We build welding and handling cells for car bodies, and every cell needs a heavy arm that can serve stations all round it. We want a floor-standing six-axis industrial robot arm; the control cabinet and the foundation plate exist already.

1. Payload: 125 kg, with its centre up to 200 mm ahead of the tool flange and 150 mm off its axis.
2. Reach: 2,410 mm from the first axis to the wrist centre. The flange face lies at most 240 mm from the wrist's bend axis.
3. Travel: a full circle at the base with no blind sector. Lower arm 80° forward and 35° back from upright. Forearm 50° down and 180° up from square to the lower arm. Wrist: both roll axes ±300°, bend ±105°.
4. Speed: 90°/s on the three main axes, 130°/s on the next two, 220°/s at the flange.
5. Repeatability: ±0.25 mm at the flange.
6. End stops on the main axes that arrest the loaded arm at full speed.
7. Tool face to ISO 9409-1-160-6-M10.
8. Foundation plate: eight M24 anchors in four pairs, each pair 230 mm apart, with the pairs' middles on a 402 mm radius; 25 mm locating pins in the middle of two opposite pairs. Below 500 mm height everything but the moving arm stays inside a 1,000 mm circle, except connections on one side.
9. Cabinet: six 400 V servo outputs, three of 17 A and three of 8 A; 24 V; position data over RS-422.
10. Each axis can be zeroed with our probe (M10 x 1 thread, 4 mm feeler).
11. Dust and weld spatter, three shifts. Any motor comes off without taking the arm apart.
12. Mass 975 kg; a crane lifts the arm in one piece.
13. 1,500 a year, at a works cost of at most €25,000 without cabinet.

# The design

**What the load asks of each axis**

The payload weighs 1,230 N. With the arm straight and level, its centre is 2.41 m from the shoulder and 1.41 m from the elbow.

- Shoulder (A2): 1,230 N × 2.41 m = 3.0 kN m. With the arm's own weight I estimate 6.3 kN m.
- Elbow (A3): 1,230 × 1.41 = 1.7 kN m, plus forearm and wrist.
- A4 and A5: 1,230 × √(0.41² + 0.15²) = 540 N m, plus the hand.
- A6: 1,230 × 0.15 = 185 N m.

**1. Two motor sizes, set by the cabinet**

The 17 A outputs suit a 27 N m servo motor and the 8 A outputs an 11 N m one, both for 3,000 rpm. Three of each keep the bought list short, which serves the cost aim. Cycloidal reducers sit last in every train, because they divide all play before them. The A5 shaft's spline has 0.12 mm of play at 14 mm radius: 0.12 / 14 / 87 × 210 mm = 0.02 mm at the flange.

- A1 and A2: 27 × 180 × 0.85 = 4.1 kN m.
- A3: a smaller 180:1 reducer, which limits it to 3.1 kN m. That leaves 1.4 kN m for forearm and wrist.
- A4: 11 × 60/48 × 93 × 0.78 = 1,000 N m.
- A5: 11 × 60/48 × 87 × 0.78 = 930 N m.
- A6: 11 × 72 × 0.78 = 618 N m, taken as 615.

**2. A shoulder that is too heavy for its motor**

6.3 kN m is more than 4.1. A larger motor doesn't fit the cabinet. A counterweight 0.5 m behind the shoulder would need 2,200 / (9.81 × 0.5) = 450 kg, nearly half of the mass target, just to bring this down to 4.1. I use an oil cylinder with a nitrogen accumulator. A 64 mm bore and a 44.45 mm rod leave 16.7 cm², so 150 bar pulls with 25 kN. On a 180 mm crank that is 4.5 kN m at most. The drive keeps an estimated 3.2 kN m at worst.

The eye at the cylinder's closed end has a rigid roller bearing, which keeps the accumulator upright. The rod's eye has a spherical bearing, so misalignment doesn't bend the rod.

**3. An elbow that folds through 230°**

A parallel rod would let the elbow motor sit at the shoulder, but its linkage flattens within 180°. The motor therefore sits on the forearm, and a one-sided link arm lets the forearm pass beside it. The A3 input gear crosses the forearm under the wrist shafts, so the A4 line lies 45 mm above A3. Gear and outer tube take 12.5 + 25.4 = 37.9 mm, which leaves 7.1 mm.

**4. A wrist without motors or wires**

Motors in the wrist would load the elbow at 1 m and drag cables through ±300° of roll. All three stand behind the elbow instead, and drive three concentric shafts. The A6 motor drives the innermost directly. Those of A4 and A5 drive the tubes through AT5 belts, 48 to 60 teeth, and stand on slotted plates that tension them.

In the wrist, A5 and A6 must turn a right angle. Bevel gears for both would need nested, shimmed pairs in oil. I use two 12 mm belts with quarter twists over rollers, and a single mitre pair for A6. I expect this to be the cheaper layout. The shortest twist is 124 mm, over ten belt widths. Flat reducers keep the flange 210 mm from the bend axis.

**5. More than a full turn, and still a stop**

A fixed lug and buffer take up part of the circle. So a lug under the column pushes a loose steel block along a trough on the base, 15° each way, up to a polyurethane buffer. This gives ±185°. A2 and A3 have fixed buffers 1.5° past their range, and A5 about 1° past its own.

**6. Castings: stiffness and cost against mass**

- Base, column, link arm and wrist neck are ductile iron. Aluminium has less than half its stiffness and would need larger, dearer sections. This saves cost but adds mass, which stays open under point 12 of the check.
- Forearm, wrist body and swivel housing are A356-T6, because shoulder and elbow carry them.
- The link arm is a closed box with 11 mm walls, 376 mm wide at the shoulder and 250 mm near the elbow.
- Twelve M16 10.9 screws hold it to the A2 reducer by friction: 12 × 110 kN × 0.108 m × 0.15 = 21 kN m, against a 9.5 kN m peak.
- At A3, twelve M12 12.9 give 12 × 70 × 0.083 × 0.15 = 10.5 kN m against 7.8. Those faces must be degreased.

**7. Cables round a turning column**

Twelve cables and an earth conductor lie in a slack loop inside a 720 mm drum, against a wear strip. Four cables branch off to the A1 and A2 motors. The other eight run on through the hollow link arm and over the forearm to metal plugs on the motors there. A chain that folds flat outside the base's ring, on a 94 mm radius, would break the 1,000 mm floor circle.

**Making, at 1,500 a year**

- Housings: sand castings with cores, drafted sides and 3 mm machining stock. Weldments would need long jig time for these closed shapes.
- Main reducer and motor pilots: finished in line in one set-up, to centre the input gears.
- Drum, link arm covers, disc and motor plates: laser cut from sheet and plate.
- Shafts, hubs and sleeves: turned; splines hobbed or broached.
- Drive tubes: sawn, then TIG welded to hub and sleeve in a jig. A plain land keeps the front weld 35 mm from the teeth.
- Bought: motors, reducers, mitre gears, belts, pulleys, bearings, seals, accumulator, buffers, connectors.

**Assembly**

1. Stand the base on trestles; fit buffers and dragged stop.
2. Bolt the A1 reducer into the column, lower both and screw them on from below.
3. Add the A2 reducer, the motors, the link arm, and the forearm with its reducer.
4. Build the wrist on a bench: shim the mitre pair, lay the belts on slack, then put in rollers and eccentric axles and set the tension.
5. Attach the wrist, slide in the two outer shafts from behind, lay on their belts and add the motors; the A6 motor brings the inner shaft with it.
6. Fit the rear half of the drum and the connector box, then the counterbalance, the harness and the last covers; fill with oil; zero the axes.
7. Drive the anchors on site.

**Service**

- All six motors unbolt from outside; the A6 motor draws its shaft out with it.
- Before the A2 motor comes off, the link arm is set upright, where the counterbalance has no lever. Forearm and tool can still turn it with 3.1 kN m. A red 15 mm steel plate on spacers, packed with the arm, therefore bolts the two M20 eyebolt threads on the shoulder to two M12 threads in the link arm's stop lug, which take 3.1 / 0.27 = 11 kN. They lie 95 mm beside the eyebolts, which adds 11 × 0.095 = 1.0 kN m of twist. The plate isn't drawn yet; it and its screws must be sized for both. It comes off before the drives are switched on.
- Before the A3 motor comes off, the tool is set down, the link arm is set upright, and the forearm is run slowly past its software limit onto its lower buffer. Its weight keeps it there: 30 kg of hand at 1 m, against 38 kg of motors 0.32 m behind the elbow.
- If one of these motors is dead, a crane's sling holds the arm while the cabinet lets off the brake. On A2 the sling is drawn tight and the counterbalance's oil let out through a hose on its filling valve before that. Otherwise its 4.5 kN m can throw the arm up, as without a tool the arm weighs against it with only 6.3 - 3.0 = 3.3 kN m. The oil is filled in again before the plate comes off.
- Two capped windows admit a belt tension meter.
- Each axis has a guide for the probe and a notch on the next link.

**Check against the brief**

1. Payload: static torque met on A2 by the estimate above, 3.2 against 4.1 kN m; A1 carries none on a level floor. A3 has 1.4 kN m left for forearm and wrist, and A4 to A6 have 390 N m or more for the hand. These weights, and acceleration, are to be tested.
2. Reach and flange: met, 2,410 and 210 mm.
3. Travel: met. A1 ±185°; A2 93° and 40°; A3 58° and 210°; A4 and A6 ±350°; A5 ±120°.
4. Speed: met by the ratios; 100°/s on A1 to A3, then 155, 165 and 250°/s.
5. Repeatability: to be tested.
6. Stops: missed on A1 and A3. On A3 the payload alone brings 125 × 1.41² / 2 × 1.745² = 380 J at 100°/s, and a buffer takes 340 J. The controller may fail to brake first, so A3 needs larger buffers, sized for payload, forearm, wrist and rotor together; they may take up some of the spare travel. A1 and A2 buffers take 2.6 kJ each. On A1 at full reach the payload brings 125 × 2.82² / 2 × 1.745² = 1.5 kJ, and the arm itself, at an estimated 880 kg m², another 880 / 2 × 1.745² = 1.3 kJ. That makes 2.8 kJ before the rotor is added, so A1 needs larger buffers too, sized for all three. A2 is to be tested, once its whole energy is worked out and its buffers are enlarged if it passes 2.6 kJ.
7. Tool face: met, with six M10 on a 160 mm circle and a 100 H7 recess.
8. Foundation: met; the feet span 903 mm and the disc 892 mm, of 1,000 allowed, and the holes for eight M24 anchors and two 25 mm pins follow your pattern.
9. Cabinet: met for the motors, three of 17 A and three of 8 A. Brakes and board draw 6 × 1 + 0.5 = 6.5 A at 24 V; can the cabinet give that? A resolver board in the connector box sends the position data over RS-422; that link is to be tested.
10. Zeroing: met on all six axes, each with an M10 x 1 thread and a 4 mm guide.
11. Motors: met but for A2, which stays open until its plate is drawn. The axis must be held first, because its brake comes off with the motor: A2 by that plate and A3 by its lower buffer, as under Service; for the wrist motors the tool is set down first. Three-shift life: missed by the A1 cable loop, the first weak spot below. Dust, spatter and the life of all else: to be tested.
12. Mass: missed, an estimated 1,115 kg with cables. Can your crane and foundation plate take the extra 140 kg? If not, it must come out of the iron castings, at a higher cost. Three M20 threads in the column take eyebolts to lift it whole. With A2 at -20° and A3 at -58° they carry 480, 480 and 160 kg; DIN 580 allows 860 kg each at up to 45°.
13. Cost: not costed, so the €25,000 isn't shown; castings, bought parts and assembly must be priced at 1,500 a year. Iron castings, two motor sizes and twisted belts serve it.

Weak spots, all still open:

- The A1 cable loop bends to an estimated 70 mm radius, where 7.5 × 12.5 mm = 94 mm is usual. Its length and clamps must change until it keeps 94 mm over all of A1's travel; whether the drum has room for that has to be worked out. Its life must be tested.
- At a hard A1 stop, the toe of a gusset in the trough may yield locally. The gusset must be made stronger, to suit the force of the larger buffers.
- Friction between neck and forearm carries A4's rated torque, but its 2.0 kN m peak also needs the two pins. The six long M8 screws must change from 8.8 to 10.9: 6 × 25 kN × 0.103 m × 0.15 = 2.3 kN m.
- Some thick places in the castings are hard to feed; the foundry radiographs the first ones, and adds feeders or chills where they show shrinkage.

Open points, not yet settled in the model below:

- These hold up its release: stop buffers, trough gusset, cable loop, neck screws, the plate that holds A2, with its spacers; also the radiographs and the costing.
- These wait for your answer: the mass, and the 6.5 A at 24 V.

design.py (build123d, millimetres) builds the pieces and their assembly, and ends with product, the parts list, where each made piece names the folder of its shop programs. Its other words: bodies: what moves as one, the first standing still; joins: how the copies of a body hold; joints: a tree, each at 0 in the pose drawn; lifts_off: kept on by its weight, or free to be pulled out; flexible: thin and springy; loops: pins that close a linkage; couples: gears, screws, belts and cables; followers: pushed along until they touch; order: each copy with the way it comes from, and how far; show: about six seconds of the product at work; stands: false if it is held, hung or bolted down; mounted: what a wall, door or bench holds; hosted: borne by the machine named in part_of; pushed: stays until it is moved on; part_of: the larger machine; carries: the load of its use; yearly: how many are made in a year; spec: the ratings, loads, sizes and flows of such a product; drives: what moves each axis; tools: tool points with their payload; harnesses: wires and cables with their ends, holds and runs, cut to length. Part 1 of 5:

FILE: design.py
"""Six-axis floor robot: 125 kg payload, 2410 mm reach."""
import math
from bisect import bisect
from collections import defaultdict, namedtuple
from functools import cache
from itertools import accumulate

from build123d import *


# ---------------------------------------------------------------- axes
SHOULDER_X, SHOULDER_Z = -410, 865
LINK_LENGTH = 1000
ELBOW_OFFSET = 45  # the A4 line passes above A3
FOREARM_LENGTH = 1000
HAND_LENGTH = 210
SWING, LEAN, ELBOW, ROLL, BEND = -70, 19.5, 1.5, -14, -67
RANGES = {"A1": (-185, 185), "A2": (-93, 40), "A3": (-58, 210), "A4": (-350, 350), "A5": (-120, 120), "A6": (-350, 350)}
POSE = {"A1": SWING, "A2": LEAN, "A3": ELBOW, "A4": ROLL, "A5": BEND, "A6": 0}

# ---------------------------------------------------------------- general sizes
STOCK, DRAFT = 3, 1.5  # machining stock on castings, and their draft in degrees
PLAY = 0.04  # pilots and sliding fits, off the shaft
SNUG = 0.02  # the pilots of motors and reducers
SHRUNK = 0.03  # pulleys that go on hot
TIGHT = 0.015  # seats of bearings
LIGHT = 0.01  # seats of thin-section bearings, which keep some of their play
FIRM = 0.02  # m6: the seat of the A4 shaft's bearing, which turns under the belts' pull and holds the shafts when the forearm points up
DRIVEN = 0.04  # pins and bushes that are driven in
DRAWN_CUP = 0.05  # the thin cups of needle bearings, which take the size of their bores
LEAD_IN = 0.5
PITCH = {3: 0.5, 4: 0.7, 5: 0.8, 6: 1, 8: 1.25, 10: 1.5, 12: 1.75, 16: 2, 20: 2.5, 24: 3}
CLEARANCE = {3: 3.4, 4: 4.5, 5: 5.5, 6: 6.6, 8: 9, 10: 11, 12: 13.5, 16: 17.5, 20: 22, 24: 26}
CAP_HEAD = {3: (5.5, 2.5), 4: (7, 3), 5: (8.5, 4), 6: (10, 5), 8: (13, 6), 10: (16, 8), 12: (18, 10), 16: (24, 14), 20: (30, 17)}  # ISO 4762
CIRCLIPS = {15: (14.3, 1, 20), 25: (23.9, 1.2, 31), 40: (37.5, 1.75, 49)}  # DIN 471: groove, thickness, outside
X, Y, Z = Vector(1, 0, 0), Vector(0, 1, 0), Vector(0, 0, 1)
ORIGIN = Location()


def frame(origin, z_dir, x_dir=None):
    """A place whose z axis points along z_dir."""
    z_dir = Vector(z_dir).normalized()
    x_dir = Vector(x_dir) if x_dir is not None else X if abs(z_dir.X) < 0.9 else Z
    return Plane(origin, x_dir - z_dir * x_dir.dot(z_dir), z_dir).location


def polar(radius, angle):
    return radius * math.cos(math.radians(angle)), radius * math.sin(math.radians(angle))


def up(z):
    return Pos(0, 0, z)


def down(z=0):
    """At height z, looking the other way."""
    return Pos(0, 0, z) * Rot(180, 0, 0)


def radial(radius, angle, z):
    """On a cylinder about z, looking outward."""
    return frame((*polar(radius, angle), z), (*polar(1, angle), 0), Z)


def bolt_circle(place, diameter, count, start=0):
    return [place * Pos(*polar(diameter / 2, start + 360 * k / count)) for k in range(count)]


def point(place, *local):
    return (place * Pos(*local)).position


def heading(place, local=Z):
    return point(place, *local) - place.position


BASE = Rot(0, 0, -SWING)  # +x of the base points to its connector box
LINK = Pos(SHOULDER_X, 0, SHOULDER_Z) * Rot(0, LEAN, 0)
FOREARM = LINK * up(LINK_LENGTH) * Rot(0, ELBOW, 0)
NECK = FOREARM * Pos(-FOREARM_LENGTH, 0, ELBOW_OFFSET)
WRIST = NECK * Rot(ROLL, 0, 0)
SWIVEL = WRIST * Rot(0, BEND, 0)

# ---------------------------------------------------------------- machined features
# A hole goes down from its place; spot is the diameter and height of a counterbore or spot face above it.
Drilling = namedtuple("Drilling", "place d depth kind pitch spot", defaults=("drill", 0, None))
# A seat is a bore or face with its floor at its place. cored: its diameter as cast; hole: the opening in its floor.
Seat = namedtuple("Seat", "place d height cored hole fit", defaults=(None, 0, False))
# A pad is a flat face, milled inside a rectangle.
Pad = namedtuple("Pad", "place length width corner", defaults=(0,))
# A round piece: steps (diameter, from, to) outside and inside; grooves and round-bottomed coves outside and recesses inside have the same form.
Round = namedtuple("Round", "outside inside grooves chamfer recesses coves", defaults=((), (), LEAD_IN, (), ()))
COVE_R = 2.5
Key = namedtuple("Key", "width height length sunk")
FLAT_KEY = Key(8, 5, 18, 3.1)  # DIN 6885-3, for a 25 mm shaft
# Involute splines; bore is the hub's smallest diameter. They have the hob's 20 degrees in place of the 30 of DIN 5480
Spline = namedtuple("Spline", "module teeth shift bore play")
PLUG_PLAY, BENCH_PLAY = 0.12, 0.05  # on the flanks: of hardened splines that are plugged in blind, and of soft ones that are fitted on the bench; all are greased
A4_SPLINE, A5_SPLINE, A6_SPLINE = Spline(0.8, 54, 0, 42, PLUG_PLAY), Spline(0.8, 35, 0, 27, PLUG_PLAY), Spline(0.5, 28, 0, 13.5, PLUG_PLAY)
THIN_SPLINE = A6_SPLINE._replace(play=BENCH_PLAY)
GAUGE_THREAD, FEELER_D, NOTCH_D = 10, 4, 6


def spline_d(spline):
    return round(spline.module * (spline.teeth + 2 * spline.shift + 2), 2)


def tapped(places, d, depth, spot=None, pitch=None):
    return [Drilling(place, d, depth, "tap", pitch or PITCH[d], spot) for place in places]


def clear(places, d, depth, spot=None):
    return [Drilling(place, CLEARANCE[d], depth, spot=spot) for place in places]


def port(place, depth):
    """An M16 x 1.5 oil port with its sealing face."""
    return tapped([place], 16, depth, (24, 12), 1.5)


def spot_faces(places, d, depth=STOCK):
    return [Drilling(place * up(depth), d, depth, "flat") for place in places]


def notch(place):
    """The countersink that the zeroing probe finds, through the gauge cartridge on the other link."""
    return Drilling(place, 2, NOTCH_D / 2, "notch")


# ---------------------------------------------------------------- bought drives, catalogue sizes
Motor = namedtuple("Motor", "flange flange_t body corners length pilot circle screw shaft shaft_l key key_z")
MAIN_MOTOR = Motor(190, 18, 176, 192, 215, 180, 215, 12, 32, 58, Key(10, 8, 40, 5), 33)
WRIST_MOTOR = Motor(140, 16, 132, 146, 182, 130, 165, 10, 19, 60, Key(6, 6, 25, 3.5), 44)
# z = 0 is the face that the case bears on; the output lies toward +z.
Reducer = namedtuple("Reducer", "ratio flange flange_t spigot spigot_l top core race output length case_bolts output_bolts pilot bore")
LARGE = Reducer(180, 370, 28, 310, 60, 52, 240, 25, 280, 72, (340, 20, 12), (216, 12, 16), 100, 36)
MEDIUM = Reducer(180, 300, 24, 250, 40, 40, 196, 14, 226, 57, (276, 16, 10), (166, 12, 12), 100, 26)
HOLLOW = Reducer(93, 224, 23, 184, 50, 23, 140, 11, 186, 58, (206, 24, 8), (110, 10, 10), 90, 46)
BEND_GEAR = Reducer(87, 200, 14, 166, 26, 14, 126, 9, 164, 28, (184, 16, 8), (140, 16, 10), 100, 37)
HAND_GEAR = Reducer(72, 200, 17, 166, 26, 14, 126, 9, 160, 28, (184, 16, 6), (140, 12, 10), 80, 37)
PILOT_HEIGHT = 5
CARRIER_DRAIN = up(LARGE.length + PILOT_HEIGHT)
MOTOR_SETBACK = 140  # from a large reducer's case to its motor's flange
SEAL_SETBACK = 98
Buffer = namedtuple("Buffer", "width depth height plate screw")
LARGE_BUFFER, ELBOW_BUFFER = Buffer(64, 70, 80, 6, 12), Buffer(28, 46, 40, 4, 8)  # they take 2.6 kJ and 340 J at half their height
WRIST_BUFFER = Buffer(30, 30, 20, 2, 8)
STOP_MARGIN = 1.5  # degrees from the end of a range to its buffer

# ---------------------------------------------------------------- base
RING_R, RING_T, DECK_Z, DECK_T = 422, 25, 100, 20
DECK_BLEND = 12  # the deck keeps its full thickness out to the ring, and runs into it with this radius
WINDOW_WIDTH = 180
FOOT_R, FOOT_SPAN, BOLT_SEAT_Z = 402, 230, 38
FEET = (45, 135, 225, 315)
DOWEL_FEET = (45, 225)
BASE_NECK_R, BASE_WALL = 150, 16
A1_FACE_Z = 510
BASE_TOP, BASE_TOP_T = A1_FACE_Z - LARGE.length, 30
DRUM_R, DRUM_T, DRUM_TOP, DRUM_GAP = 360, 1.52, 485, 0.2  # the gap is in degrees, each side of a seam
DRUM_SCREW_Z = DECK_Z + 11
DRUM_SEAMS, SEAM_DEPTH, SEAM_WIDTH = (434, 450), 0.3, 0.6
DRUM_SCREW_ANGLES = (-78, -30, 30, 78)
STRAP_T, STRAP_HALF, STRAP_Z, STRAP_SCREW_ANGLE = 7.94, 9, (270, 480), 5
STRAP_SCREW_Z = (290, 465)
DRUM_INLET = (13, 168, 84)  # angle, height and diameter
LINER_T, LINER_Z, LINER_HALF = 4, (150, 350), 72  # the wear strip inside the front half, where the A1 cable loop leans
POST_ANGLE, POST_Z, PILLAR_R, A1_GAUGE_R = 258, 420, 345, 408
A1_POST, POST_PORT = radial(PILLAR_R, POST_ANGLE, POST_Z), frame((-6, 0, A1_GAUGE_R - PILLAR_R), -X)
GAUGE_POST = Round([(16 + DRIVEN, -20, 0), (25.4, 0, 76)])
GAUGE_POST_CUTS = tapped([POST_PORT], GAUGE_THREAD, 22, (22, 7))
# The dragged stop of A1: a lug under the column takes a block along a trough by its pin, up to a buffer at either end
TROUGH_ANGLE, TROUGH_HALF, TROUGH_FLOOR, TROUGH_R = 74, 51, 364, (261, 347)
PEDESTAL_WALL, PEDESTAL_END = 9, 2.5  # the end walls are in degrees
DRAG_R, DRAG_WIDTH, DRAG_T, DRAG_PIN, DRAG_PIN_DEPTH = 302, 60, 76.2, (40, 100), 54
DRAG_REACH = 18  # degrees from the middle of the block to that of the buffer which it touches
A1_LUG_HALF, A1_LUG_Z = 5, 446
DRAG_TRAVEL = RANGES["A1"][1] + STOP_MARGIN - 180 + A1_LUG_HALF + math.degrees(math.asin(DRAG_PIN[0] / 2 / DRAG_R))
DRAG_CUTS = [Seat(Pos(DRAG_R, 0, DRAG_T - DRAG_PIN_DEPTH), DRAG_PIN[0] - 0.02, DRAG_PIN_DEPTH, 0, 0, True)]
HOSE_D, HOSE_BORE, HOSE_BEND, HOSE_END, FERRULE_L = 16, 10, 100, 300, 34  # drains the A1 reducer toward a window
HOSE_CLIP = frame((0, 270, DECK_Z - DECK_T - 8), -Z, Y)
HOSE_CLIP_SCREW, HOSE_CLIP_T = Pos(0, -19), 1.5
HOSE_DROP = BASE_TOP - PILOT_HEIGHT - HOSE_CLIP.position.Z + HOSE_D / 2
BOX_X, BOX_Z, BOX_SIZE, BOX_WALL = 425, 135, (340, 200, 150), 7
BOX_FLANGE, BOX_INLET, INLET_THREAD = 13, (90, 26), 63
BOX = frame((BOX_X, 0, BOX_Z), X, Y)
BOX_SCREWS = [Pos(x, y) for x in (-130, 130) for y in (-60, 60)]
LID_SCREWS = [Pos(x, y) for x in (-162, 0, 162) for y in (-92, 92)]
LID_T = 6.35
EARTH_BAR, EARTH_BAR_SIZE, EARTH_SCREWS, EARTH_PITCH = Pos(70, -66, 60), (96, 10, 10), [Pos(x, 0) for x in (-40, 40)], 8.5
BOARD_SIZE, BOARD_AT, STANDOFF = (160, 100, 1.6), (-57, 0), 10
BOARD_HOLES = [Pos(x, y) for x in (-74, 0, 74) for y in (-44, 44)]
BOARD_BOSS_Z = 14
RESOLVER_SOCKETS = {axis: f"J{k}" for k, axis in enumerate(RANGES, 2)}
SOCKET_PLACES = [(x, y) for y in (41, -41) for x in (-22, 22, 52)]
DATA_NETS, PICKUP_LINES = ["+24V", "GND", "TX+", "TX-", "RX+", "RX-"], ["SIN+", "SIN-", "COS+", "COS-"]
POWER_SOCKET_AT, DATA_SOCKET_AT = (90, 10), (-110, -55)
POWER_CUTOUT = (36, 112)
POWER_SCREWS = [Pos(x, y) for x in (-16, 16) for y in (-65, 65)]  # size 24B bulkhead housing
LOOP_R, RISER_R, FOOT_RUN_Y = 221, 256, 285  # the A1 cable loop, where the cables rise through the column and run on its foot
LOOP_WAY = Vector(polar(1, 75))  # both clamps lead the loop round the neck
LOOP_TOP_WAY = Vector(polar(1, 55))  # the column's points further in, so that the loop leaves it unkinked beside the stop's pedestal
CLAMP_WALL, CLAMP_WIDTH, CLAMP_TAB = 3, 20, 10
TRUNK_D, ARM_BUNDLE_D, BRANCH_D, TAIL_D = 38, 30, 20, 16  # cable bundles
EARTH_LUGS, LUG_GAP = {"in": 5, "out": 14}, 2  # where the two lugs lie on an earth stud, each under a nut of its own


def resolver_nets(axis):
    """Excitation, sine and cosine pickups and winding sensor, pair by pair."""
    return [*[f"{line}_{axis}" for line in ("EXC+", "EXC-", *PICKUP_LINES, "TEMP")], "GND"]


def clamp_reach(d):
    """From a cable clamp's screw to the middle of its bundle."""
    return d / 2 + CLAMP_WALL + CLAMP_TAB


def trough_buffer(angle, side):
    """The seat of a buffer that lies along the trough, with its middle at an angle."""
    return Rot(0, 0, angle) * frame((DRAG_R, side * LARGE_BUFFER.height / 2, TROUGH_FLOOR + DRAG_T / 2), Y * -side, X)


A1_BUFFERS = [trough_buffer(TROUGH_ANGLE + side * (DRAG_TRAVEL + DRAG_REACH), side) for side in (-1, 1)]
ANCHORS = [Rot(0, 0, foot) * Pos(FOOT_R, side * FOOT_SPAN / 2, BOLT_SEAT_Z) for foot in FEET for side in (-1, 1)]
DRUM_SEAT_R = DRUM_R - DRUM_T
LINING_R = DRUM_SEAT_R - 0.25  # of what lies against the drum's inside, with room for the paint
LINER_R = DRUM_SEAT_R - 0.08  # the wear strip sticks on the paint
BASE_CLAMP = Rot(0, 0, -35) * frame((LOOP_R + clamp_reach(TRUNK_D), 0, 122), Z, LOOP_WAY)
BASE_BOLTS = bolt_circle(down(BASE_TOP - BASE_TOP_T), *LARGE.output_bolts[:2], 15)
BASE_WASHER = (17, 30, 4)
BASE_SPOTS = spot_faces(BASE_BOLTS, BASE_WASHER[1] + 2)
BASE_EARTH, SITE_EARTH = Rot(0, 0, -22) * frame((310, 0, 122), Z, -Y), Pos(BOX_X - 15, -120, 221)
BASE_CUTS = [
    *[Pad(Rot(0, 0, foot) * Pos(FOOT_R - 7, 0) * down(), 90, 310) for foot in FEET],
    Seat(up(BASE_TOP), 2 * BASE_NECK_R + 4, STOCK, hole=94),
    Seat(up(BASE_TOP - 8), LARGE.pilot, 8, 94, 94, True),
    *clear([place * down(-BASE_TOP_T) for place in BASE_BOLTS], 16, BASE_TOP_T + STOCK + 1), *BASE_SPOTS,
    *clear([at * down(-BOLT_SEAT_Z) for at in ANCHORS], 24, BOLT_SEAT_Z + STOCK + 0.5), *spot_faces(ANCHORS, 50),
    *[Drilling(Rot(0, 0, foot) * Pos(FOOT_R, 0) * down(), 25, RING_T + 2, "ream") for foot in DOWEL_FEET],
    Pad(BOX, 310, 190),
    *tapped([BOX * at for at in BOX_SCREWS], 8, 16),
    *tapped([BASE_CLAMP, BASE_EARTH], 8, 16, (30, STOCK)), *tapped([SITE_EARTH], 8, 16, (18, STOCK)),
]
BASE_HOLES = [*tapped([radial(DRUM_SEAT_R, half + a, DRUM_SCREW_Z) for half in (0, 180) for a in DRUM_SCREW_ANGLES], 6, 18),
              *tapped(A1_BUFFERS, LARGE_BUFFER.screw, 22), *tapped([HOSE_CLIP * HOSE_CLIP_SCREW], 6, 13), Drilling(A1_POST, 16, 21, "ream")]

# ---------------------------------------------------------------- column
FOOT_PLATE_R, FOOT_Z, FOOT_TOP = 388, 504, 520
DISC_R, DISC_Z, DISC_T, DISC_CIRCLE = 446, 499, 7.94, 826
DISC_HOLE_ANGLE, DISC_HOLES = 166, ((408, 22), (424, 20))  # radius and diameter
FOOT_PLUGS = [Pos(*polar(radius, angle), FOOT_TOP) for radius, angle in ((340, -41), (340, -22), (260, -102))]
MOUTH_Y, MOUTH_R, BARREL_R, RIM_T = -175, 270, 283, 16
DISH_Y, DISH_T, A2_FACE_Y = 10, 18, 70
RIB_T, RIB_ANGLES = 13, (0, 45, 90, 135, 180, 225, 270, 292.5, 315, 337.5)
RIM_LUGS = ((37, 325), (124.5, 294), (208, 308))  # angle and tip radius
SKIRT_X = (-345, -137)
COLUMN_DECK_Z, COLUMN_WALL = 730, 15
COLUMN_PLAN = [(-150, -174), (130, -174), (218, -125), (330, -10), (330, 170), (-150, 170)]
COLUMN_BLEND = [(-2, 22), (5, 11), (15, 4), (30, -1)]  # where the box runs into the foot: height, and how far it stands out
COLUMN_ROOM = [(-122, -152), (124, -158), (208, -113), (314, -4), (314, 154), (-122, 154)]
PIVOT_X, PIVOT_Z, LUG_R, LUG_WIDTH = 415, 780, 58, 190
LUG_POCKET = [(332, 535), (500, 535), (500, 715), (440, 715), (462, 822, 40), (382, 822), (332, 722)]
PIN_FACE_Y, PIN_D, PIN_DEPTH = 300, 40, 55
CABLE_SLOT = (52, 30)  # start and sweep of the slot in the foot
A2_CABLE_HOLE = frame((-194, DISH_Y, 718), Y, X)
A1_SEAT = frame((0, 0, A1_FACE_Z), -Z, -Y)
A2_SEAT = frame((SHOULDER_X, A2_FACE_Y, SHOULDER_Z), Y, X)
A2_STOP_R, A2_STOP_Y, A2_STOP_HALF, A2_BLOCK_ARC = 234, 113, 29, 14  # the buffers' tips stand A2_STOP_HALF degrees off the link arm
GAUGE_BRACKET, BRACKET_SCREWS, BRACKET_REACH = (102, 24, 12.7), [Pos(x, 0) for x in (0, 18)], 80
BRACKET_PORT = Pos(BRACKET_REACH, 0, GAUGE_BRACKET[2])
BRACKET_CUTS = [*clear([at * up(6) for at in BRACKET_SCREWS], 6, 6.5, (11, 6.7)), *tapped([BRACKET_PORT], GAUGE_THREAD, 16)]


def on_shoulder(radius, angle, y):
    x, z = polar(radius, angle)
    return Vector(SHOULDER_X + x, y, SHOULDER_Z + z)


def off_shoulder(radius, angle, y):
    """Looking outward from the shoulder axis."""
    return frame(on_shoulder(radius, angle, y), on_shoulder(1, angle, y) - on_shoulder(0, angle, y), Y)


def pilot(face, d, depth, oversize=0):
    return Seat(face * up(-depth), d + oversize, depth, d - 2 * STOCK, d - 2 * STOCK, True)


def gear_pilots(seat, gear, depth, face):
    """The pilots of a reducer and its motor. Both are finished to H6 on one axis in one set-up, which centres the input gear within 0.05 mm."""
    return [pilot(seat, gear.spigot, depth), pilot(face, MAIN_MOTOR.pilot, 5)]


def motor_threads(face, motor):
    return tapped(bolt_circle(face, motor.circle, 4, 45), motor.screw, 2 * motor.screw)


def gear_housing_cuts(seat):
    face = seat * down(-MOTOR_SETBACK)
    return [Seat(seat, LARGE.flange + 10, STOCK, hole=LARGE.spigot - 2 * STOCK),
            *tapped(bolt_circle(seat, *LARGE.case_bolts[:2]), LARGE.case_bolts[2], 24),
            Pad(face, 204, 204, 25), *motor_threads(face, MAIN_MOTOR),
            Seat(seat * down(-SEAL_SETBACK), 62, 11, 56, 56, True)]


COLUMN_PIN = frame((PIVOT_X, PIN_FACE_Y, PIVOT_Z), Y)
PIVOT_WASHER = frame((PIVOT_X, 0, PIVOT_Z), -Y)
DISC_SCREWS = [Pos(*polar(DISC_CIRCLE / 2, half + a), DISC_Z) for half in (0, 180) for a in (36, 72, 108, 144)]
COLUMN_CLAMPS = [Rot(0, 0, -35) * frame((LOOP_R + clamp_reach(TRUNK_D), 0, 490), -Z, -LOOP_TOP_WAY),
                 Rot(0, 0, 28) * frame((RISER_R - clamp_reach(TRUNK_D), 0, 490), -Z, Y),
                 frame((0, FOOT_RUN_Y + clamp_reach(TRUNK_D), 548), Z, -X)]
BREATHER, A2_DRAIN = [frame(on_shoulder(140, angle, -50), -Y, heading(off_shoulder(1, angle, 0))) for angle in (72, 247)]
COLUMN_PLUGS = [A2_DRAIN, radial(174, 90, 577)]
DRIP_LIP = frame(on_shoulder(162, 250, DISH_Y), -Y, heading(off_shoulder(1, 250, 0)))  # a half-round gutter under the A2 drain
A2_BRACKET = off_shoulder(RIM_LUGS[1][1], RIM_LUGS[1][0], 21)
A1_NOTCH = Pos(*polar(A1_GAUGE_R, POST_ANGLE + 90)) * down(A1_LUG_Z)  # A1 is zeroed at -90 degrees
COLUMN_EARTH = frame((-190, 270, 530), Z, (1, 0.3, 0))
COLUMN_PILOTS = [gear_pilots(seat, LARGE, 24, seat * down(-MOTOR_SETBACK)) for seat in (A1_SEAT, A2_SEAT)]
# The robot is lifted by three DIN 580 M20 eyebolts. With A2 at -20 and A3 at -58 degrees, each on the shoulder carries 480 kg.
# The third, beside the counterbalance's pin, carries 160 kg
EYEBOLT_HOLES = [*[off_shoulder(BARREL_R - 6, 90, y) for y in (-36, 36)], Pos(PIVOT_X, 215, PIVOT_Z + 60)]
EYEBOLT_CUTS = [*spot_faces(EYEBOLT_HOLES, 42, 6), *tapped(EYEBOLT_HOLES, 20, 32)]
COLUMN_CUTS = [
    *gear_housing_cuts(A1_SEAT), *gear_housing_cuts(A2_SEAT), *COLUMN_PILOTS[0], *COLUMN_PILOTS[1],
    Seat(COLUMN_PIN, 100, STOCK, hole=34), Seat(COLUMN_PIN * up(-PIN_DEPTH - 3), PIN_D, PIN_DEPTH + 3, 34, 34, True),
    Seat(PIVOT_WASHER, 76, STOCK, hole=34),
    *tapped(DISC_SCREWS, 6, 15), *tapped([*COLUMN_CLAMPS, COLUMN_EARTH], 8, 16, (30, STOCK)),
    *port(BREATHER, 43), *port(A2_DRAIN, 43), *port(COLUMN_PLUGS[1], 24), *tapped(FOOT_PLUGS, 6, 18), *EYEBOLT_CUTS,
    *tapped([A2_BRACKET * at for at in BRACKET_SCREWS], 6, 12), notch(A1_NOTCH),
]

# ---------------------------------------------------------------- link arm
LINK_FACE_Y = A2_FACE_Y + LARGE.length
LINK_WALL, LINK_PAD_T, LINK_PARTING = 11, 30, 222
# along the arm, its two edges, its two sides, fullness of the section
LINK_ROWS = [(-188, -188, 188, 152, 292, 5), (40, -187, 187, 152, 292, 5), (240, -168, 168, 150, 296, 4.5), (540, -144, 144, 150, 296, 4.5),
             (850, -125, 125, 152, 292, 4.5), (970, -130, 130, 152, 292, 5), (1132, -132, 132, 152, 292, 5)]
LINK_PLANE = Plane((0, 0, 0), Z, Y)
CRANK_R = 180
CRANK_X, CRANK_Z = polar(CRANK_R, math.degrees(math.atan2(PIVOT_Z - SHOULDER_Z, PIVOT_X - SHOULDER_X)))
LINK_PIN = frame((CRANK_X, PIN_FACE_Y, CRANK_Z), Y)
Opening = namedtuple("Opening", "z bore cover screws grommet")
SHOULDER_OPENING, HAND_HOLE, ELBOW_OPENING = Opening(0, 250, 290, 6, True), Opening(500, 120, 160, 4, False), Opening(LINK_LENGTH, 196, 236, 6, True)
OPENINGS = (SHOULDER_OPENING, HAND_HOLE, ELBOW_OPENING)
COVER_T, GROMMET_HOLE = 1.9, 100
LINK_JOINTS = ((0, LARGE), (LINK_LENGTH, MEDIUM))
LINK_BOSSES = [(x, z) for x in (-100, 100) for z in (452, 612)]
LINK_CLAMP = frame((-clamp_reach(ARM_BUNDLE_D), 186, HAND_HOLE.z), Y, Z)
LINK_EARTH = frame((38, 186, HAND_HOLE.z - 5), Y, Z)
CRANK_SCREW = LINK_PIN * down(-PIN_DEPTH - 40)  # draws the crank pin's collar against its boss
LINK_BEAD = [(110, 166, 178), (240, 153, 163), (540, 130, 162), (850, 111, 162), (900, 108, 172)]  # along both near edges: z, x and y of its crest
STOP_PAD = [(158, 72), (170, 120), (170, 325), (158, 373)]  # the wall swells to 20 mm behind the A2 stop lug, from side to side: y and z
A3_STOP_R, A3_STOP_Y, A3_STOP_ANGLES = 190, 135, (-112, -57)  # where the tips of the two buffers stand, about the elbow
A3_GAUGE_ANGLE, A3_GAUGE_Y, A3_TAB_R = sum(A3_STOP_ANGLES) / 2, 132, 162


def link_buffers(axis_z, radius, y, angles, buffer):
    """The seats of two buffers that stand back to back, with their tips in planes through an axis."""
    return [frame((0, y, axis_z), -Y, X) * Rot(0, 0, angle) * frame((radius, -way * buffer.height, 0), Y * way, Z) for angle, way in zip(angles, (-1, 1))]


def about_elbow(radius):
    return Rot(90, 0, 0) * radial(radius, A3_GAUGE_ANGLE, -A3_GAUGE_Y)


A2_BUFFERS = link_buffers(0, A2_STOP_R, A2_STOP_Y, (90 - A2_STOP_HALF, 90 + A2_STOP_HALF), LARGE_BUFFER)
A3_BUFFERS = link_buffers(LINK_LENGTH, A3_STOP_R, A3_STOP_Y, A3_STOP_ANGLES, ELBOW_BUFFER)
A2_NOTCH = Pos(0, A2_BRACKET.position.Y + BRACKET_REACH, point(A2_BUFFERS[1], 0, LARGE_BUFFER.depth / 2, 0).Z)
A2_LOCK = [Pos(x, 95, A2_NOTCH.position.Z) for x in (-30, 30)]  # while the A2 motor is off, a plate ties the upright link arm to the eyebolt threads on the shoulder
A3_GAUGE, A3_NOTCH = up(LINK_LENGTH) * about_elbow(A3_STOP_R + 4), about_elbow(A3_TAB_R)


def opening_face(opening):
    return frame((0, PIN_FACE_Y, opening.z), Y)


def cover_screws(opening, place):
    return bolt_circle(place, opening.cover - 20, opening.screws, 180 / opening.screws)


def link_bolts(z, gear):
    circle, count, _ = gear.output_bolts
    return bolt_circle(frame((0, LINK_FACE_Y + LINK_PAD_T, z), Y, X), circle, count, 180 / count)


LINK_CUTS = [
    *[cut for z, gear in LINK_JOINTS for cut in (
        Seat(frame((0, LINK_FACE_Y, z), -Y), gear.output + 16, STOCK, hole=94),
        Seat(frame((0, LINK_FACE_Y + 8, z), -Y), gear.pilot, 8, 94, 94, True),
        *clear([at * down(-LINK_PAD_T) for at in link_bolts(z, gear)], gear.output_bolts[2], LINK_PAD_T + STOCK + 0.5),
        *spot_faces(link_bolts(z, gear), CAP_HEAD[gear.output_bolts[2]][0] + 2))],
    *[cut for opening in OPENINGS for cut in (
        Seat(opening_face(opening), opening.cover + 8, STOCK, hole=opening.bore),
        *tapped(cover_screws(opening, opening_face(opening)), 6, 12))],
    Seat(LINK_PIN, 100, STOCK), Seat(LINK_PIN * up(-PIN_DEPTH - 3), PIN_D, PIN_DEPTH + 3, 34, 0, True),
    *clear([CRANK_SCREW], 16, 38, (26, 46)), *tapped([LINK_CLAMP, LINK_EARTH], 8, 16, (30, STOCK)),
]
LINK_HOLES = [*tapped(A2_BUFFERS, LARGE_BUFFER.screw, 22), *tapped(A3_BUFFERS, ELBOW_BUFFER.screw, 15),
              *tapped([A3_GAUGE], GAUGE_THREAD, 31), *tapped(A2_LOCK, 12, 20), notch(A2_NOTCH)]

# ---------------------------------------------------------------- counterbalance; z runs from the column's pin to the crank
CYLINDER_Y = 335
CRANK_POINT = point(LINK, CRANK_X, CYLINDER_Y, CRANK_Z)
PIVOT_POINT = Vector(PIVOT_X, CYLINDER_Y, PIVOT_Z)
CYLINDER = frame(PIVOT_POINT, CRANK_POINT - PIVOT_POINT, Z)
EYE_SPAN = (CRANK_POINT - PIVOT_POINT).length
BARREL_D, BORE_D, ROD_D, ROD_LENGTH = 76.2, 64, 44.45, 422
# The cylinder's eye is held between two snap rings on its roller bearing, which keeps the accumulator upright.
# The rod's eye aligns itself on a spherical roller bearing, which lies between a shoulder and a circlip
EYE_R, EYE_WIDTH, EYE_LENGTH, EYE_BEARING = 46, 38.1, 70, (PIN_D, 68, 38)
SNAP_RING, SNAP_RING_Y = (66.4, 73, 2), 14
ROD_EYE_R, ROD_EYE_LENGTH, ROD_BEARING, BORE_CLIP = 54, 78, (PIN_D, 80, 28), (70, 83.5, 2.5)
EYE_SIDES, GREASE_PORT = [frame((0, 0, 0), Y * side) for side in (1, -1)], frame((EYE_R - 1, 0, 6), X)
SEALING_RING_T = 1.5
BARREL_Z, MANIFOLD_Z, MANIFOLD_T = 96, 376, 50
ACCUMULATOR_AT, ACCUMULATOR_D, ACCUMULATOR_L = (120, -60), 184, 304
MANIFOLD_OUTLINE = [(-52, -52), (40, -52), (70, -88), (152, -88), (152, 26), (70, 26), (40, 52), (-52, 52)]
GLAND_SCREWS, GLAND_SPIGOT, GLAND_T = (84, 6), 66, 16
PISTON_L, PISTON_SOCKET = 40, 12  # behind the rod's end, and over it
BAND_T, BAND_WIDTH = 1.5, 9.5  # guide bands, cut from tape with a scarf joint
GUARD_T, GUARD_WIDTH, GUARD_BEND = 4.76, 36, 10
GUARD_PATH = [(MANIFOLD_Z + MANIFOLD_T, 100), (MANIFOLD_Z + MANIFOLD_T, 168), (340, 222), (104, 222), (MANIFOLD_Z - ACCUMULATOR_L, 182), (MANIFOLD_Z - ACCUMULATOR_L, 55)]
PORT_Z, PORT_SPOT = 17, 2
FILL_PORT = frame((152 - PORT_SPOT, 0, PORT_Z), X)
GAUGE_PORT = frame((ACCUMULATOR_AT[0], 26 - PORT_SPOT, PORT_Z), Y)
RELIEF_PORT = frame((ACCUMULATOR_AT[0], PORT_SPOT - 88, PORT_Z), -Y)
MANIFOLD_CUTS = [
    Seat(down(3), BARREL_D + 0.2, 3, 0, GLAND_SPIGOT - 8), Seat(up(-0.5), GLAND_SPIGOT, MANIFOLD_T + 0.5, 0, 0, True),
    *tapped(bolt_circle(up(MANIFOLD_T), *GLAND_SCREWS, 30), 8, 16),
    *tapped([Pos(*ACCUMULATOR_AT, MANIFOLD_T)], 8, 13), *tapped([Pos(*ACCUMULATOR_AT) * down()], 20, 15, pitch=1.5),
    Drilling(Pos(*ACCUMULATOR_AT) * down(), 12, 24),
    *tapped([FILL_PORT], 16, 13, (27, PORT_SPOT + 1), 1.5), Drilling(FILL_PORT, 13.5, 124),
    *tapped([GAUGE_PORT, RELIEF_PORT], 12, 12, (22, PORT_SPOT + 1), 1.5), Drilling(GAUGE_PORT, 9, 80), Drilling(RELIEF_PORT, 9, 23),
]


def eye_end(length):
    """Faced square to the bore, and tapped in the same set-up."""
    return [Pad(up(length), 70, 54), *tapped([up(length)], 20, 24)]


def eye_seat(side, d, floor, cored, fit=False):
    return Seat(side * up(floor), d, EYE_WIDTH / 2 - floor, cored, 0, fit)


EYE_CUTS = [eye_seat(EYE_SIDES[0], EYE_BEARING[1] - 2 * TIGHT, -EYE_WIDTH / 2 - 0.5, 0, True), *[eye_seat(side, 78, SNAP_RING_Y - 0.05, 67) for side in EYE_SIDES],
            *eye_end(EYE_LENGTH), *tapped([GREASE_PORT], 6, 11, (12, 2))]
ROD_EYE_CUTS = [eye_seat(EYE_SIDES[0], 50.5, -EYE_WIDTH / 2 - 0.5, 0), eye_seat(EYE_SIDES[0], 72, -ROD_BEARING[2] / 2 - 1, 50),
                eye_seat(EYE_SIDES[0], ROD_BEARING[1] - 2 * TIGHT, -ROD_BEARING[2] / 2, 72, True), *eye_end(ROD_EYE_LENGTH)]
ROD_EYE_GROOVE = Seat(EYE_SIDES[0] * up(ROD_BEARING[2] / 2), BORE_CLIP[1], BORE_CLIP[2] + 0.15)
ROD_CUTS = tapped([up(ROD_LENGTH), down()], 20, 32)
VENT = Pos(0, 27) * down(EYE_LENGTH)  # the dry side breathes through a filter
CAP_CUTS = [*tapped([down(EYE_LENGTH)], 20, 36), *tapped([VENT], 5, 8), Drilling(VENT, 4.2, 32)]
PISTON_ROD = Round([(ROD_D, 0, ROD_LENGTH)], chamfer=2)
CYLINDER_TUBE = Round([(BARREL_D, BARREL_Z, MANIFOLD_Z + 3)], [(63.5, BARREL_Z, MANIFOLD_Z + 3)], chamfer=1.5)  # before honing
GLAND_CUTS = clear(bolt_circle(up(GLAND_T), *GLAND_SCREWS, 30), 8, GLAND_T + 0.5)
CYLINDER_CAP = Round([(BARREL_D, EYE_LENGTH, BARREL_Z), (BORE_D - 0.2, BARREL_Z, BARREL_Z + 4)])
# Piston and gland stand well clear of barrel and rod, which run on guide bands.
PISTON = Round([(BORE_D - 0.6, 0, PISTON_L + PISTON_SOCKET)], [(ROD_D + 0.05, PISTON_L, PISTON_L + PISTON_SOCKET)],
               [(BORE_D - 2 * BAND_T, 4, 13.7), (54, 20, 27.2), (BORE_D - 2 * BAND_T, 36, 45.7)])
PISTON_CUTS = [*tapped([up(PISTON_L)], 20, 24), *[Drilling(Pos(x, 0) * down(), 6, 8) for x in (-20, 20)]]  # the two holes take a pin spanner
GLAND = Round([(GLAND_SPIGOT - PLAY, -20, 0), (100, 0, GLAND_T), (64, GLAND_T, 26)], [(45, -20, 26)], [(GLAND_SPIGOT - 3.2, -8, -5)],
              recesses=[(ROD_D + 2 * BAND_T, -15, -5.3), (54, 3.8, 11), (52.5, 18, 23)])  # guide band, rod seal, wiper


def eye_pin(width, collar):
    """Driven into its boss and held there by a screw; a circlip keeps its bearing against the collar."""
    low, high = [CYLINDER_Y - PIN_FACE_Y + side * (width / 2 + 0.2) for side in (-1, 1)]
    steps = [(PIN_D + DRIVEN + TIGHT, -PIN_DEPTH, 0), *([(56, 0, collar), (48, collar, low)] if collar else [(56, 0, low)]), (PIN_D - LIGHT, low, round(high + 7))]
    return Round(steps, (), [(CIRCLIPS[PIN_D][0], high, high + 2)], 1)


PIVOT_PIN, CRANK_PIN = eye_pin(EYE_BEARING[2], 0), eye_pin(ROD_BEARING[2], 15.3)  # the crank pin's collar lets the rod's eye tilt by a degree
PIN_CUTS = tapped([down(-PIN_DEPTH)], 16, 30)
WASHER = Round([(33, -3, 0), (68, 0, 8)], [(CLEARANCE[16], -3, 8)], (), 1)

# ---------------------------------------------------------------- forearm
FOREARM_HALF, FOREARM_WALL, FOREARM_CORNER = 110, 12, 46
FOREARM_FRONT, FOREARM_REAR, NECK_D = -480, 225, 232
FOREARM_ROWS = [(-462, -53, 146), (150, -180, 279)]  # x, bottom, top
BAND_X, BAND_HALF, BAND_Z = 140, 118, (-190, 288)
# horns, from the root out: height, front and rear edge, half width
HORNS = [[(150, -332, -242, 36), (192, -313, -246, 28), (229, -297, -257, 20)],
         [(270, 146, 222, 52), (330, 160, 224, 44), (366, 178, 224, 34)],
         [(-175, 122, 222, 60), (-215, 146, 222, 50), (-252, 168, 214, 36)]]
HORN_BLENDS = [[(163, -358, -212, 58), (208, -304, -252, 23)], [(262, 116, 221, 88), (316, 158, 221, 44)], [(-150, 84, 221, 102), (-218, 149, 220, 48)]]  # at their roots
MOTOR_SPACING = 160
WRIST_MOTOR_Z = {"A4": ELBOW_OFFSET + MOTOR_SPACING, "A6": ELBOW_OFFSET, "A5": ELBOW_OFFSET - MOTOR_SPACING}
# The motors of A4 and A5 stand on slotted plates: they slide 5 mm in to take the belt, and up to 2 mm out to tension it
MOTOR_PLATE, PLATE_SLIDE = (196, 144, 9.53), (-5, 2)
PLATE_SCREWS = [Pos(x, y) for x in (-83, 83) for y in (-55, 55)]
WRIST_MOTORS = {axis: frame((FOREARM_REAR + MOTOR_PLATE[2], 0, z), -X, -Y) for axis, z in WRIST_MOTOR_Z.items()}
PLATE_SEATS = {axis: frame((FOREARM_REAR, 0, WRIST_MOTOR_Z[axis]), X, Y * side) for axis, side in (("A4", 1), ("A5", -1))}  # y points away from the shafts
MOTOR_PLATE_CUTS = tapped(bolt_circle(up(MOTOR_PLATE[2]), WRIST_MOTOR.circle, 4, 45), WRIST_MOTOR.screw, 13)
BELT_WINDOW_D, BELT_WINDOWS = 32, [frame((182, BAND_HALF - 4, ELBOW_OFFSET + z), Y) for z in (-95, 95)]  # for the tension meter
A3_MOTOR_TURN = 13
A3_MOTOR = Rot(0, A3_MOTOR_TURN, 0) * frame((0, -FOREARM_HALF - 3, 0), Y, Z)
A3_SEAT = frame((0, LINK_FACE_Y - MEDIUM.length, 0), Y, X)
A3_BOSS_R = 165
BULKHEAD_X, REAR_WALL = (135, 155), 12
TUBE_BEARING = frame((BULKHEAD_X[1] - 11, 0, ELBOW_OFFSET), X)
BEARING_KEEPERS = [TUBE_BEARING * Pos(0, y, 10) for y in (-46, 46)]
A3_SEAL = A3_SEAT * up(-52)
FOREARM_CAP = frame((-355, -FOREARM_HALF + 1, ELBOW_OFFSET), -Y)
FOREARM_FACE = frame((FOREARM_FRONT, 0, ELBOW_OFFSET), -X, Z)
TIE_SCREWS = (0, 1, 2, 12, 13, 14)  # the screws of the neck's ring that go on into the forearm
NECK_DOWELS, DOWEL_D, DOWEL_LENGTH = (7, 18), 10, 30  # captive between blind holes, they clock the neck and take the torque of A4
DOWEL_TIGHT_D, DOWEL_SLIP_D = DOWEL_D - 0.02, DOWEL_D + 0.03
# The second is a diamond pin. Its lands stand square to the line between the two, so it takes torque and leaves their distance free
DIAMOND_D, DIAMOND_LAND, DIAMOND_FLANK = DOWEL_D - 0.01, 3, 30  # its head, the width of a land, and the angle of the flats
FOREARM_CLAMPS = [(frame((-262, FOREARM_HALF + 1, 108), Y, (1, 0, 0.35)) * Rot(0, 0, 180), ARM_BUNDLE_D),
                  (frame((55, 22, 272), Z, (0.75, -0.66, 0)), ARM_BUNDLE_D),
                  (frame((172, -BAND_HALF - 3, 150), -Y, -Z), BRANCH_D),
                  (frame((180, -BAND_HALF - 3, -10), -Y, -Z), TAIL_D)]
FOREARM_PLUGS = [A3_SEAT * radial(A3_BOSS_R - 1, 101.25, -34)]
FOREARM_EARTH = frame((-275, FOREARM_HALF + 1, ELBOW_OFFSET), Y, (1, 0, 0.35))
FOREARM_BOSSES = [*[at for at, _ in FOREARM_CLAMPS], FOREARM_EARTH]
FOREARM_PILOTS = gear_pilots(A3_SEAT, MEDIUM, 22, A3_MOTOR * down())
FOREARM_CUTS = [
    Seat(A3_SEAT, MEDIUM.flange + 4, STOCK, hole=MEDIUM.spigot - 2 * STOCK), *FOREARM_PILOTS,
    Seat(A3_SEAL, 40, 9, 34, 34, True),
    *tapped(bolt_circle(A3_SEAT, *MEDIUM.case_bolts[:2]), MEDIUM.case_bolts[2], 23),
    Pad(A3_MOTOR * down(), 204, 204, 25), *motor_threads(A3_MOTOR * down(), MAIN_MOTOR),
    Seat(FOREARM_CAP, 98, 2, hole=78), Seat(FOREARM_CAP * up(-12), 84, 12, 78, 78, True),
    Pad(WRIST_MOTORS["A6"] * down(), 156, 156), *motor_threads(WRIST_MOTORS["A6"] * down(), WRIST_MOTOR),
    pilot(WRIST_MOTORS["A6"] * down(), WRIST_MOTOR.pilot, 5, 0.1),  # this motor drives a long shaft, and sets no mesh
    *[cut for seat in PLATE_SEATS.values() for cut in (Pad(seat * Pos(0, 4), 232, 170, 25), *tapped([seat * at for at in PLATE_SCREWS], 8, 17))],
    *[Drilling(at, BELT_WINDOW_D, 14, "flat", spot=(42, 5)) for at in BELT_WINDOWS], notch(A3_NOTCH),
    Seat(TUBE_BEARING, 78 - TIGHT, 11, 72, 72, True), *tapped(BEARING_KEEPERS, 6, 12.5, (19, 2)),
    Seat(FOREARM_FACE, NECK_D + 4, STOCK, hole=170), Seat(FOREARM_FACE * up(-6), HOLLOW.spigot, 6, 170, 170, True),
    *tapped([bolt_circle(FOREARM_FACE, *HOLLOW.case_bolts[:2])[k] for k in TIE_SCREWS], 8, 22),
    *[Drilling(bolt_circle(FOREARM_FACE, *HOLLOW.case_bolts[:2])[k], DOWEL_SLIP_D, DOWEL_LENGTH / 2 + 2, "ream") for k in NECK_DOWELS],
    *tapped(FOREARM_BOSSES, 8, 16, (30, STOCK)), *port(FOREARM_PLUGS[0], 46),
]

# ---------------------------------------------------------------- wrist; x runs from the wrist centre toward the elbow
NECK_X, WRIST_REAR = 383, 383 - HOLLOW.length
NECK_LENGTH = FOREARM_LENGTH + FOREARM_FRONT - NECK_X
A4_SEAT = frame((NECK_X, 0, 0), -X, Z)
NECK_FLOOR = -72  # of the oil room behind the A4 reducer
NECK_SEAMS = (-27, -104, -112)

WRIST_NECK = Round([(HOLLOW.spigot - 3 * PLAY, -NECK_LENGTH - 5, -NECK_LENGTH), (NECK_D, -NECK_LENGTH, -16), (NECK_D - 5, -16, 0)],
                   [(174, -NECK_LENGTH - 5, NECK_FLOOR - 12), (56, NECK_FLOOR - 12, NECK_FLOOR - 9), (62, NECK_FLOOR - 9, NECK_FLOOR), (HOLLOW.spigot, NECK_FLOOR, 0)],
                   [(NECK_D - 2, z - 2, z) for z in NECK_SEAMS], 1)
NECK_RING = bolt_circle(ORIGIN, *HOLLOW.case_bolts[:2])
A4_GAUGE_ANGLE, A4_NOTCH_Z = 22.5, 44
A4_BRACKET, NECK_PLUG = radial(NECK_D / 2 - 3, A4_GAUGE_ANGLE, A4_NOTCH_Z - BRACKET_REACH), radial(NECK_D / 2 - 2, 52.5, NECK_FLOOR + 11)
NECK_CUTS = [*tapped([at for k, at in enumerate(NECK_RING) if k not in TIE_SCREWS], 8, 19),
             *clear([NECK_RING[k] * end for k in TIE_SCREWS for end in (ORIGIN, down(-NECK_LENGTH))], 8, NECK_LENGTH / 2 + 0.5),
             *[Drilling(NECK_RING[k] * down(-NECK_LENGTH), DOWEL_TIGHT_D, DOWEL_LENGTH / 2, "ream") for k in NECK_DOWELS],
             Pad(A4_BRACKET * Pos(18, 0), 60, 28, 4.8), *tapped([A4_BRACKET * at for at in BRACKET_SCREWS], 6, 12), *port(NECK_PLUG, 32)]
CHEEK_R, CHEEK_Y, FORK_Y = 92, -135, (-110, 103)
THROAT_X, THROAT_DEPTH = 100, 85
# x, near side, far side, half height at each side, corner radius
WRIST_ROWS = [(0, -137, 140, 91, 80, 9), (45, -137, 140, 91, 80, 10), (90, -137, 140, 91, 80, 12), (130, -130, 140, 91, 80, 16), (170, -117, 138, 90, 80, 24),
              (210, -100, 130, 87, 81, 38), (250, -87, 114, 85, 83, 58), (290, -87, 98, 87, 87, 78), (WRIST_REAR + STOCK, -93, 93, 93, 93, 91)]
CHEEK_CREASE, CHEEK_SLOPE_END = (100, CHEEK_Y + 1), (228, -93)  # the near side is flat round the cover, and slopes in from a crease
BELT_FLOOR_Y, BELT_FACE_Y, BELT_CASE_X, BELT_CASE_HALF, BELT_RIM = 119, 162, 312, 78, 15
BELT_CASE_R = 82
BELT_ROOM_R, BELT_WELL = BELT_CASE_R - BELT_RIM, (195, 294)  # the driving pulleys go in through the well
GASKET_T, BELT_COVER_H, BELT_COVER_T, BELT_COVER_GRIP = 1, 21, 5, 17
BELT_COVER_ROWS = [(-STOCK, 0), (BELT_COVER_H - 3, 0.6), (BELT_COVER_H, 4)]  # height, and inset from the edge
BELT_DOME = (70, 16)  # inside diameter and rise of the dome over the A5 pulley's hub
BELT_SCREWS = [*[polar(BELT_CASE_R - BELT_RIM / 2, a) for a in (90, 135, 180, 225, 270)],
               *[(x, side * (BELT_CASE_R - (BELT_RIM + (BELT_CASE_R - BELT_CASE_HALF) * x / BELT_CASE_X) / 2)) for x in (75, 150, 225) for side in (-1, 1)],
               *[(BELT_CASE_X - BELT_RIM / 2, z) for z in (-45, 45)]]
BELT_PITCH, BELT_CORD, BELT_GROOVE = 5, 0.61, (2.7, 1.2, 50)  # AT5: the cords' height over a pulley; floor, depth and angle of its grooves
PULLEY_TEETH, SHAFT_PULLEY_TEETH, WRIST_PULLEY_TEETH = 48, 60, 72
PULLEY_D, SHAFT_PULLEY_D, WRIST_PULLEY_D = [teeth * BELT_PITCH / math.pi - 2 * BELT_CORD for teeth in (PULLEY_TEETH, SHAFT_PULLEY_TEETH, WRIST_PULLEY_TEETH)]
BELT_WIDTH, WRIST_BELT_WIDTH, BELT_T = 20, 12, 1.5  # the thickness is from the back to the land between the teeth
PULLEY_WIDTH, WRIST_PULLEY_WIDTH, PULLEY_FLANGE = BELT_WIDTH + 2, WRIST_BELT_WIDTH + 2, 1  # between the flanges, and of a flange
PULLEY_HUB, BUSH_HUB = (-13, 7), (-3, 17)  # from a wrist pulley's middle: its hub on a 25 mm shaft, and on a spline bush
# Each quarter twist of a wrist belt is over ten widths long. The belts are set to 250 N a strand, and run on the rollers with their teeth.
WRIST_BELTS = {"A5": (278, 167), "A6": (234, 146)}  # x of the driving pulley, y of the driven one
ROLLER_D, ROLLER_HALF, ROLLER_FLANGE = 40, 7.5, 2
STRAND_Z, ROLLER_PATH_R = WRIST_PULLEY_D / 2 + BELT_CORD, ROLLER_D / 2 + BELT_GROOVE[1] + BELT_CORD  # both to the cords
AXLES = {axis: (x - ROLLER_PATH_R, y - ROLLER_PATH_R) for axis, (x, y) in WRIST_BELTS.items()}
THIN_D, AXLE_HALF, ROLLER_BEARING = 15, BELT_ROOM_R + 0.5, (15, 32, 13)
ROLLER_LIP = ROLLER_HALF - ROLLER_BEARING[2]
# Each axle has eccentric journals: turned by its slot, it changes its belt's path by 5.7 mm each way.
# A screw in its upper end then draws its shoulder against the upper bush, while the lower end floats
AXLE_THROW, JOURNAL_D, JOURNAL_END, AXLE_FLOAT = Pos(*polar(2, -45)), 10, 80, 0.3
DRIVER_SLOT = (4, 2)  # width and depth
BUSH_THREAD, BUSH_SEAT, BUSH_FLANGE = 22, 77.5, 3
AXLE_BUSH = Round([(BUSH_THREAD, AXLE_HALF - BUSH_SEAT, 0), (BUSH_THREAD + 4, 0, BUSH_FLANGE)], [(JOURNAL_D + 0.1, AXLE_HALF - BUSH_SEAT, BUSH_FLANGE)],
                  [(BUSH_THREAD - 2.3, -2.5, 0)], 0.3)
BUSH_SEATS = [AXLE_THROW * end for end in (down(-BUSH_SEAT), up(BUSH_SEAT))]
NOSE_SEAT, NOSE_RING, NOSE_END = (80, 92), (43.6, 48.2, 1.5), 96  # in the A4 carrier's nose, the A5 input shaft's bearing lies between a shoulder and a snap ring
NEEDLE, THRUST_WASHER, HUB_BEARING = (THIN_D, 21, 12), (15.1, 24, 1.5), (20, 37, 9)
A5_SEAT = frame((0, -80, 0), -Y, X)
A6_SEAT = frame((-160, 0, 0), -X, Z)
CHEEK_FACE = frame((0, CHEEK_Y, 0), -Y, X)
CHEEK_T = -CHEEK_Y + A5_SEAT.position.Y - BEND_GEAR.length
BELT_FACE = frame((0, BELT_FACE_Y, 0), Y, X)
WRIST_FACE = frame((WRIST_REAR, 0, 0), X, Z)
WRIST_CAP = frame((275, -95, 0), -Y)
CAP_PAD_ROWS = [(STOCK, 84, 85, 41), (-3, 86, 87, 42), (-36, 94, 132, 44)]  # its pad spreads up and down into the body
SUPPORT_BEARING, SUPPORT_SEAT = (100, 125, 13), frame((0, BELT_FLOOR_Y - 13, 0), Y)
SUPPORT_FLOAT = 0.5  # the bearing is tight on its cartridge; its outer ring slides in an H7 seat, so far each way, and follows the shim
SUPPORT_KEEPERS = [SUPPORT_SEAT * Pos(*polar(69.5, angle), SUPPORT_BEARING[2] + SUPPORT_FLOAT) for angle in (-45, 45)]
WRIST_BUFFERS = [Rot(0, side * 30, 0) * frame((123, 0, side * 142), -X, Y) for side in (-1, 1)]
A5_GAUGE, A5_NOTCH = [Rot(0, -90, 0) * frame((95, y, 0), Y, X) for y in (FORK_Y[1] + 14, FORK_Y[1] - 3)]
WRIST_CUTS = [
    Seat(CHEEK_FACE, 2 * CHEEK_R + 4, STOCK, hole=94), Seat(CHEEK_FACE * up(-CHEEK_T - 4), BEND_GEAR.pilot, CHEEK_T + 4, 94, 94, True),
    *clear(bolt_circle(CHEEK_FACE, *BEND_GEAR.output_bolts[:2], 11.25), 10, CHEEK_T + 4),
    Seat(WRIST_CAP, 92, STOCK, hole=50), Seat(WRIST_CAP * up(-12), 66, 12, 50, 50, True),
    Pad(BELT_FACE * Pos((BELT_CASE_X - BELT_CASE_R) / 2, 0), BELT_CASE_X + BELT_CASE_R + 4, 2 * BELT_CASE_R + 4),
    *tapped([BELT_FACE * Pos(*at) for at in BELT_SCREWS], 6, 14),
    Seat(SUPPORT_SEAT * up(-SUPPORT_FLOAT), SUPPORT_BEARING[1] + SNUG, SUPPORT_BEARING[2] + SUPPORT_FLOAT, 119, 119, True), *tapped(SUPPORT_KEEPERS, 6, 12, (20, STOCK)),
    Seat(WRIST_FACE, 196, STOCK, hole=84), Seat(WRIST_FACE * up(-8), HOLLOW.pilot, 8, 84, 84, True),
    *tapped(bolt_circle(WRIST_FACE, *HOLLOW.output_bolts[:2], 18), 10, 26),
    *tapped([Pos(*at) * seat for at in AXLES.values() for seat in BUSH_SEATS], BUSH_THREAD, 14, (BUSH_THREAD + 5, 6), 1.5),
    *tapped(WRIST_BUFFERS, WRIST_BUFFER.screw, 12), *tapped([A5_GAUGE], GAUGE_THREAD, 17.5, (22, STOCK)),
]
SWIVEL_R, NOSE_R, SWIVEL_ROOM_R = 105, 100, 90
CARTRIDGE_Z, CARTRIDGE_D, CARTRIDGE_SCREWS = (48, 99, 119), 68, (84, 6)
CARTRIDGES = [frame((0, 0, 0), Y, Z), frame((0, 0, 0), -X, Z)]
# The shim under each cartridge sets its gear's mounting distance; it is picked from sheets of 0.3 to 0.76 mm for 0.08 mm of backlash
SHIM_T, SHIM_D = 0.46, 98
CARTRIDGE_FACE = CARTRIDGE_Z[1] - SHIM_T
SWIVEL_FACES = (A5_SEAT.position.Y, CARTRIDGE_FACE, -A6_SEAT.position.X)
GAUGE_PAD = frame((-148, -NOSE_R - 2, 0), -Y, X)
GAUGE_BLOCK, GAUGE_BLOCK_SCREWS, GAUGE_BLOCK_AT = (50, 64, 12.7), [Pos(0, y) for y in (-20, 20)], -16.5
A6_GAUGE = Pos(-31.5, -14, GAUGE_BLOCK[2])
A6_SIGHT = A6_SEAT.inverse() * GAUGE_PAD * A6_GAUGE  # the probe looks through the reducer's case at its carrier
GAUGE_BLOCK_CUTS = [*clear([at * up(6) for at in GAUGE_BLOCK_SCREWS], 6, 6.5, (11, 6.7)), *tapped([A6_GAUGE], GAUGE_THREAD, 16)]
SWIVEL_PLUGS = [frame((0, 30, 0), Y, X) * radial(SWIVEL_R - 4, a, 0) for a in (-60, 60)]


def swivel_seat_cuts(seat, gear):
    return [Seat(seat, 2 * SWIVEL_R + 2, STOCK, hole=gear.spigot - 2 * STOCK), pilot(seat, gear.spigot, 28),
            *tapped(bolt_circle(seat, *gear.case_bolts[:2]), gear.case_bolts[2], 2 * gear.case_bolts[2] + 3)]


SWIVEL_CUTS = [
    *swivel_seat_cuts(A5_SEAT, BEND_GEAR), *swivel_seat_cuts(A6_SEAT, HAND_GEAR),
    Seat(CARTRIDGES[0] * up(CARTRIDGE_FACE), 116, STOCK, hole=62), Seat(CARTRIDGES[1] * up(CARTRIDGE_FACE), 104, STOCK, hole=62),
    *[cut for at in CARTRIDGES for cut in (
        Seat(at * up(CARTRIDGE_FACE - 28), CARTRIDGE_D, 28, 62, 62, True),
        *tapped(bolt_circle(at * up(CARTRIDGE_FACE), *CARTRIDGE_SCREWS), 6, 14))],
    Pad(GAUGE_PAD, 24, 68), *tapped([GAUGE_PAD * at for at in GAUGE_BLOCK_SCREWS], 6, 9),
    *[cut for at in SWIVEL_PLUGS for cut in port(at, 21)], notch(A5_NOTCH),
    Drilling(CARTRIDGES[1] * Pos(0, 65, 116), 10, 30),  # lets the oil through to the A6 reducer
]
CARTRIDGE = Round([(CARTRIDGE_D - PLAY, *CARTRIDGE_Z[:2]), (SUPPORT_BEARING[0] + LIGHT, *CARTRIDGE_Z[1:])],
                  [(47 - TIGHT, 48, 60), (42, 60, 68), (37, 68, 107), (47 - TIGHT, 107, 119)], [(CARTRIDGE_D - 5, 86, 90)])
CARTRIDGE_BOLTS = bolt_circle(up(CARTRIDGE_Z[2] - 7), *CARTRIDGE_SCREWS)
CARTRIDGE_CUTS = clear(CARTRIDGE_BOLTS, 6, 13.5, (11, 7))
COVER_FLANGE_T = 7
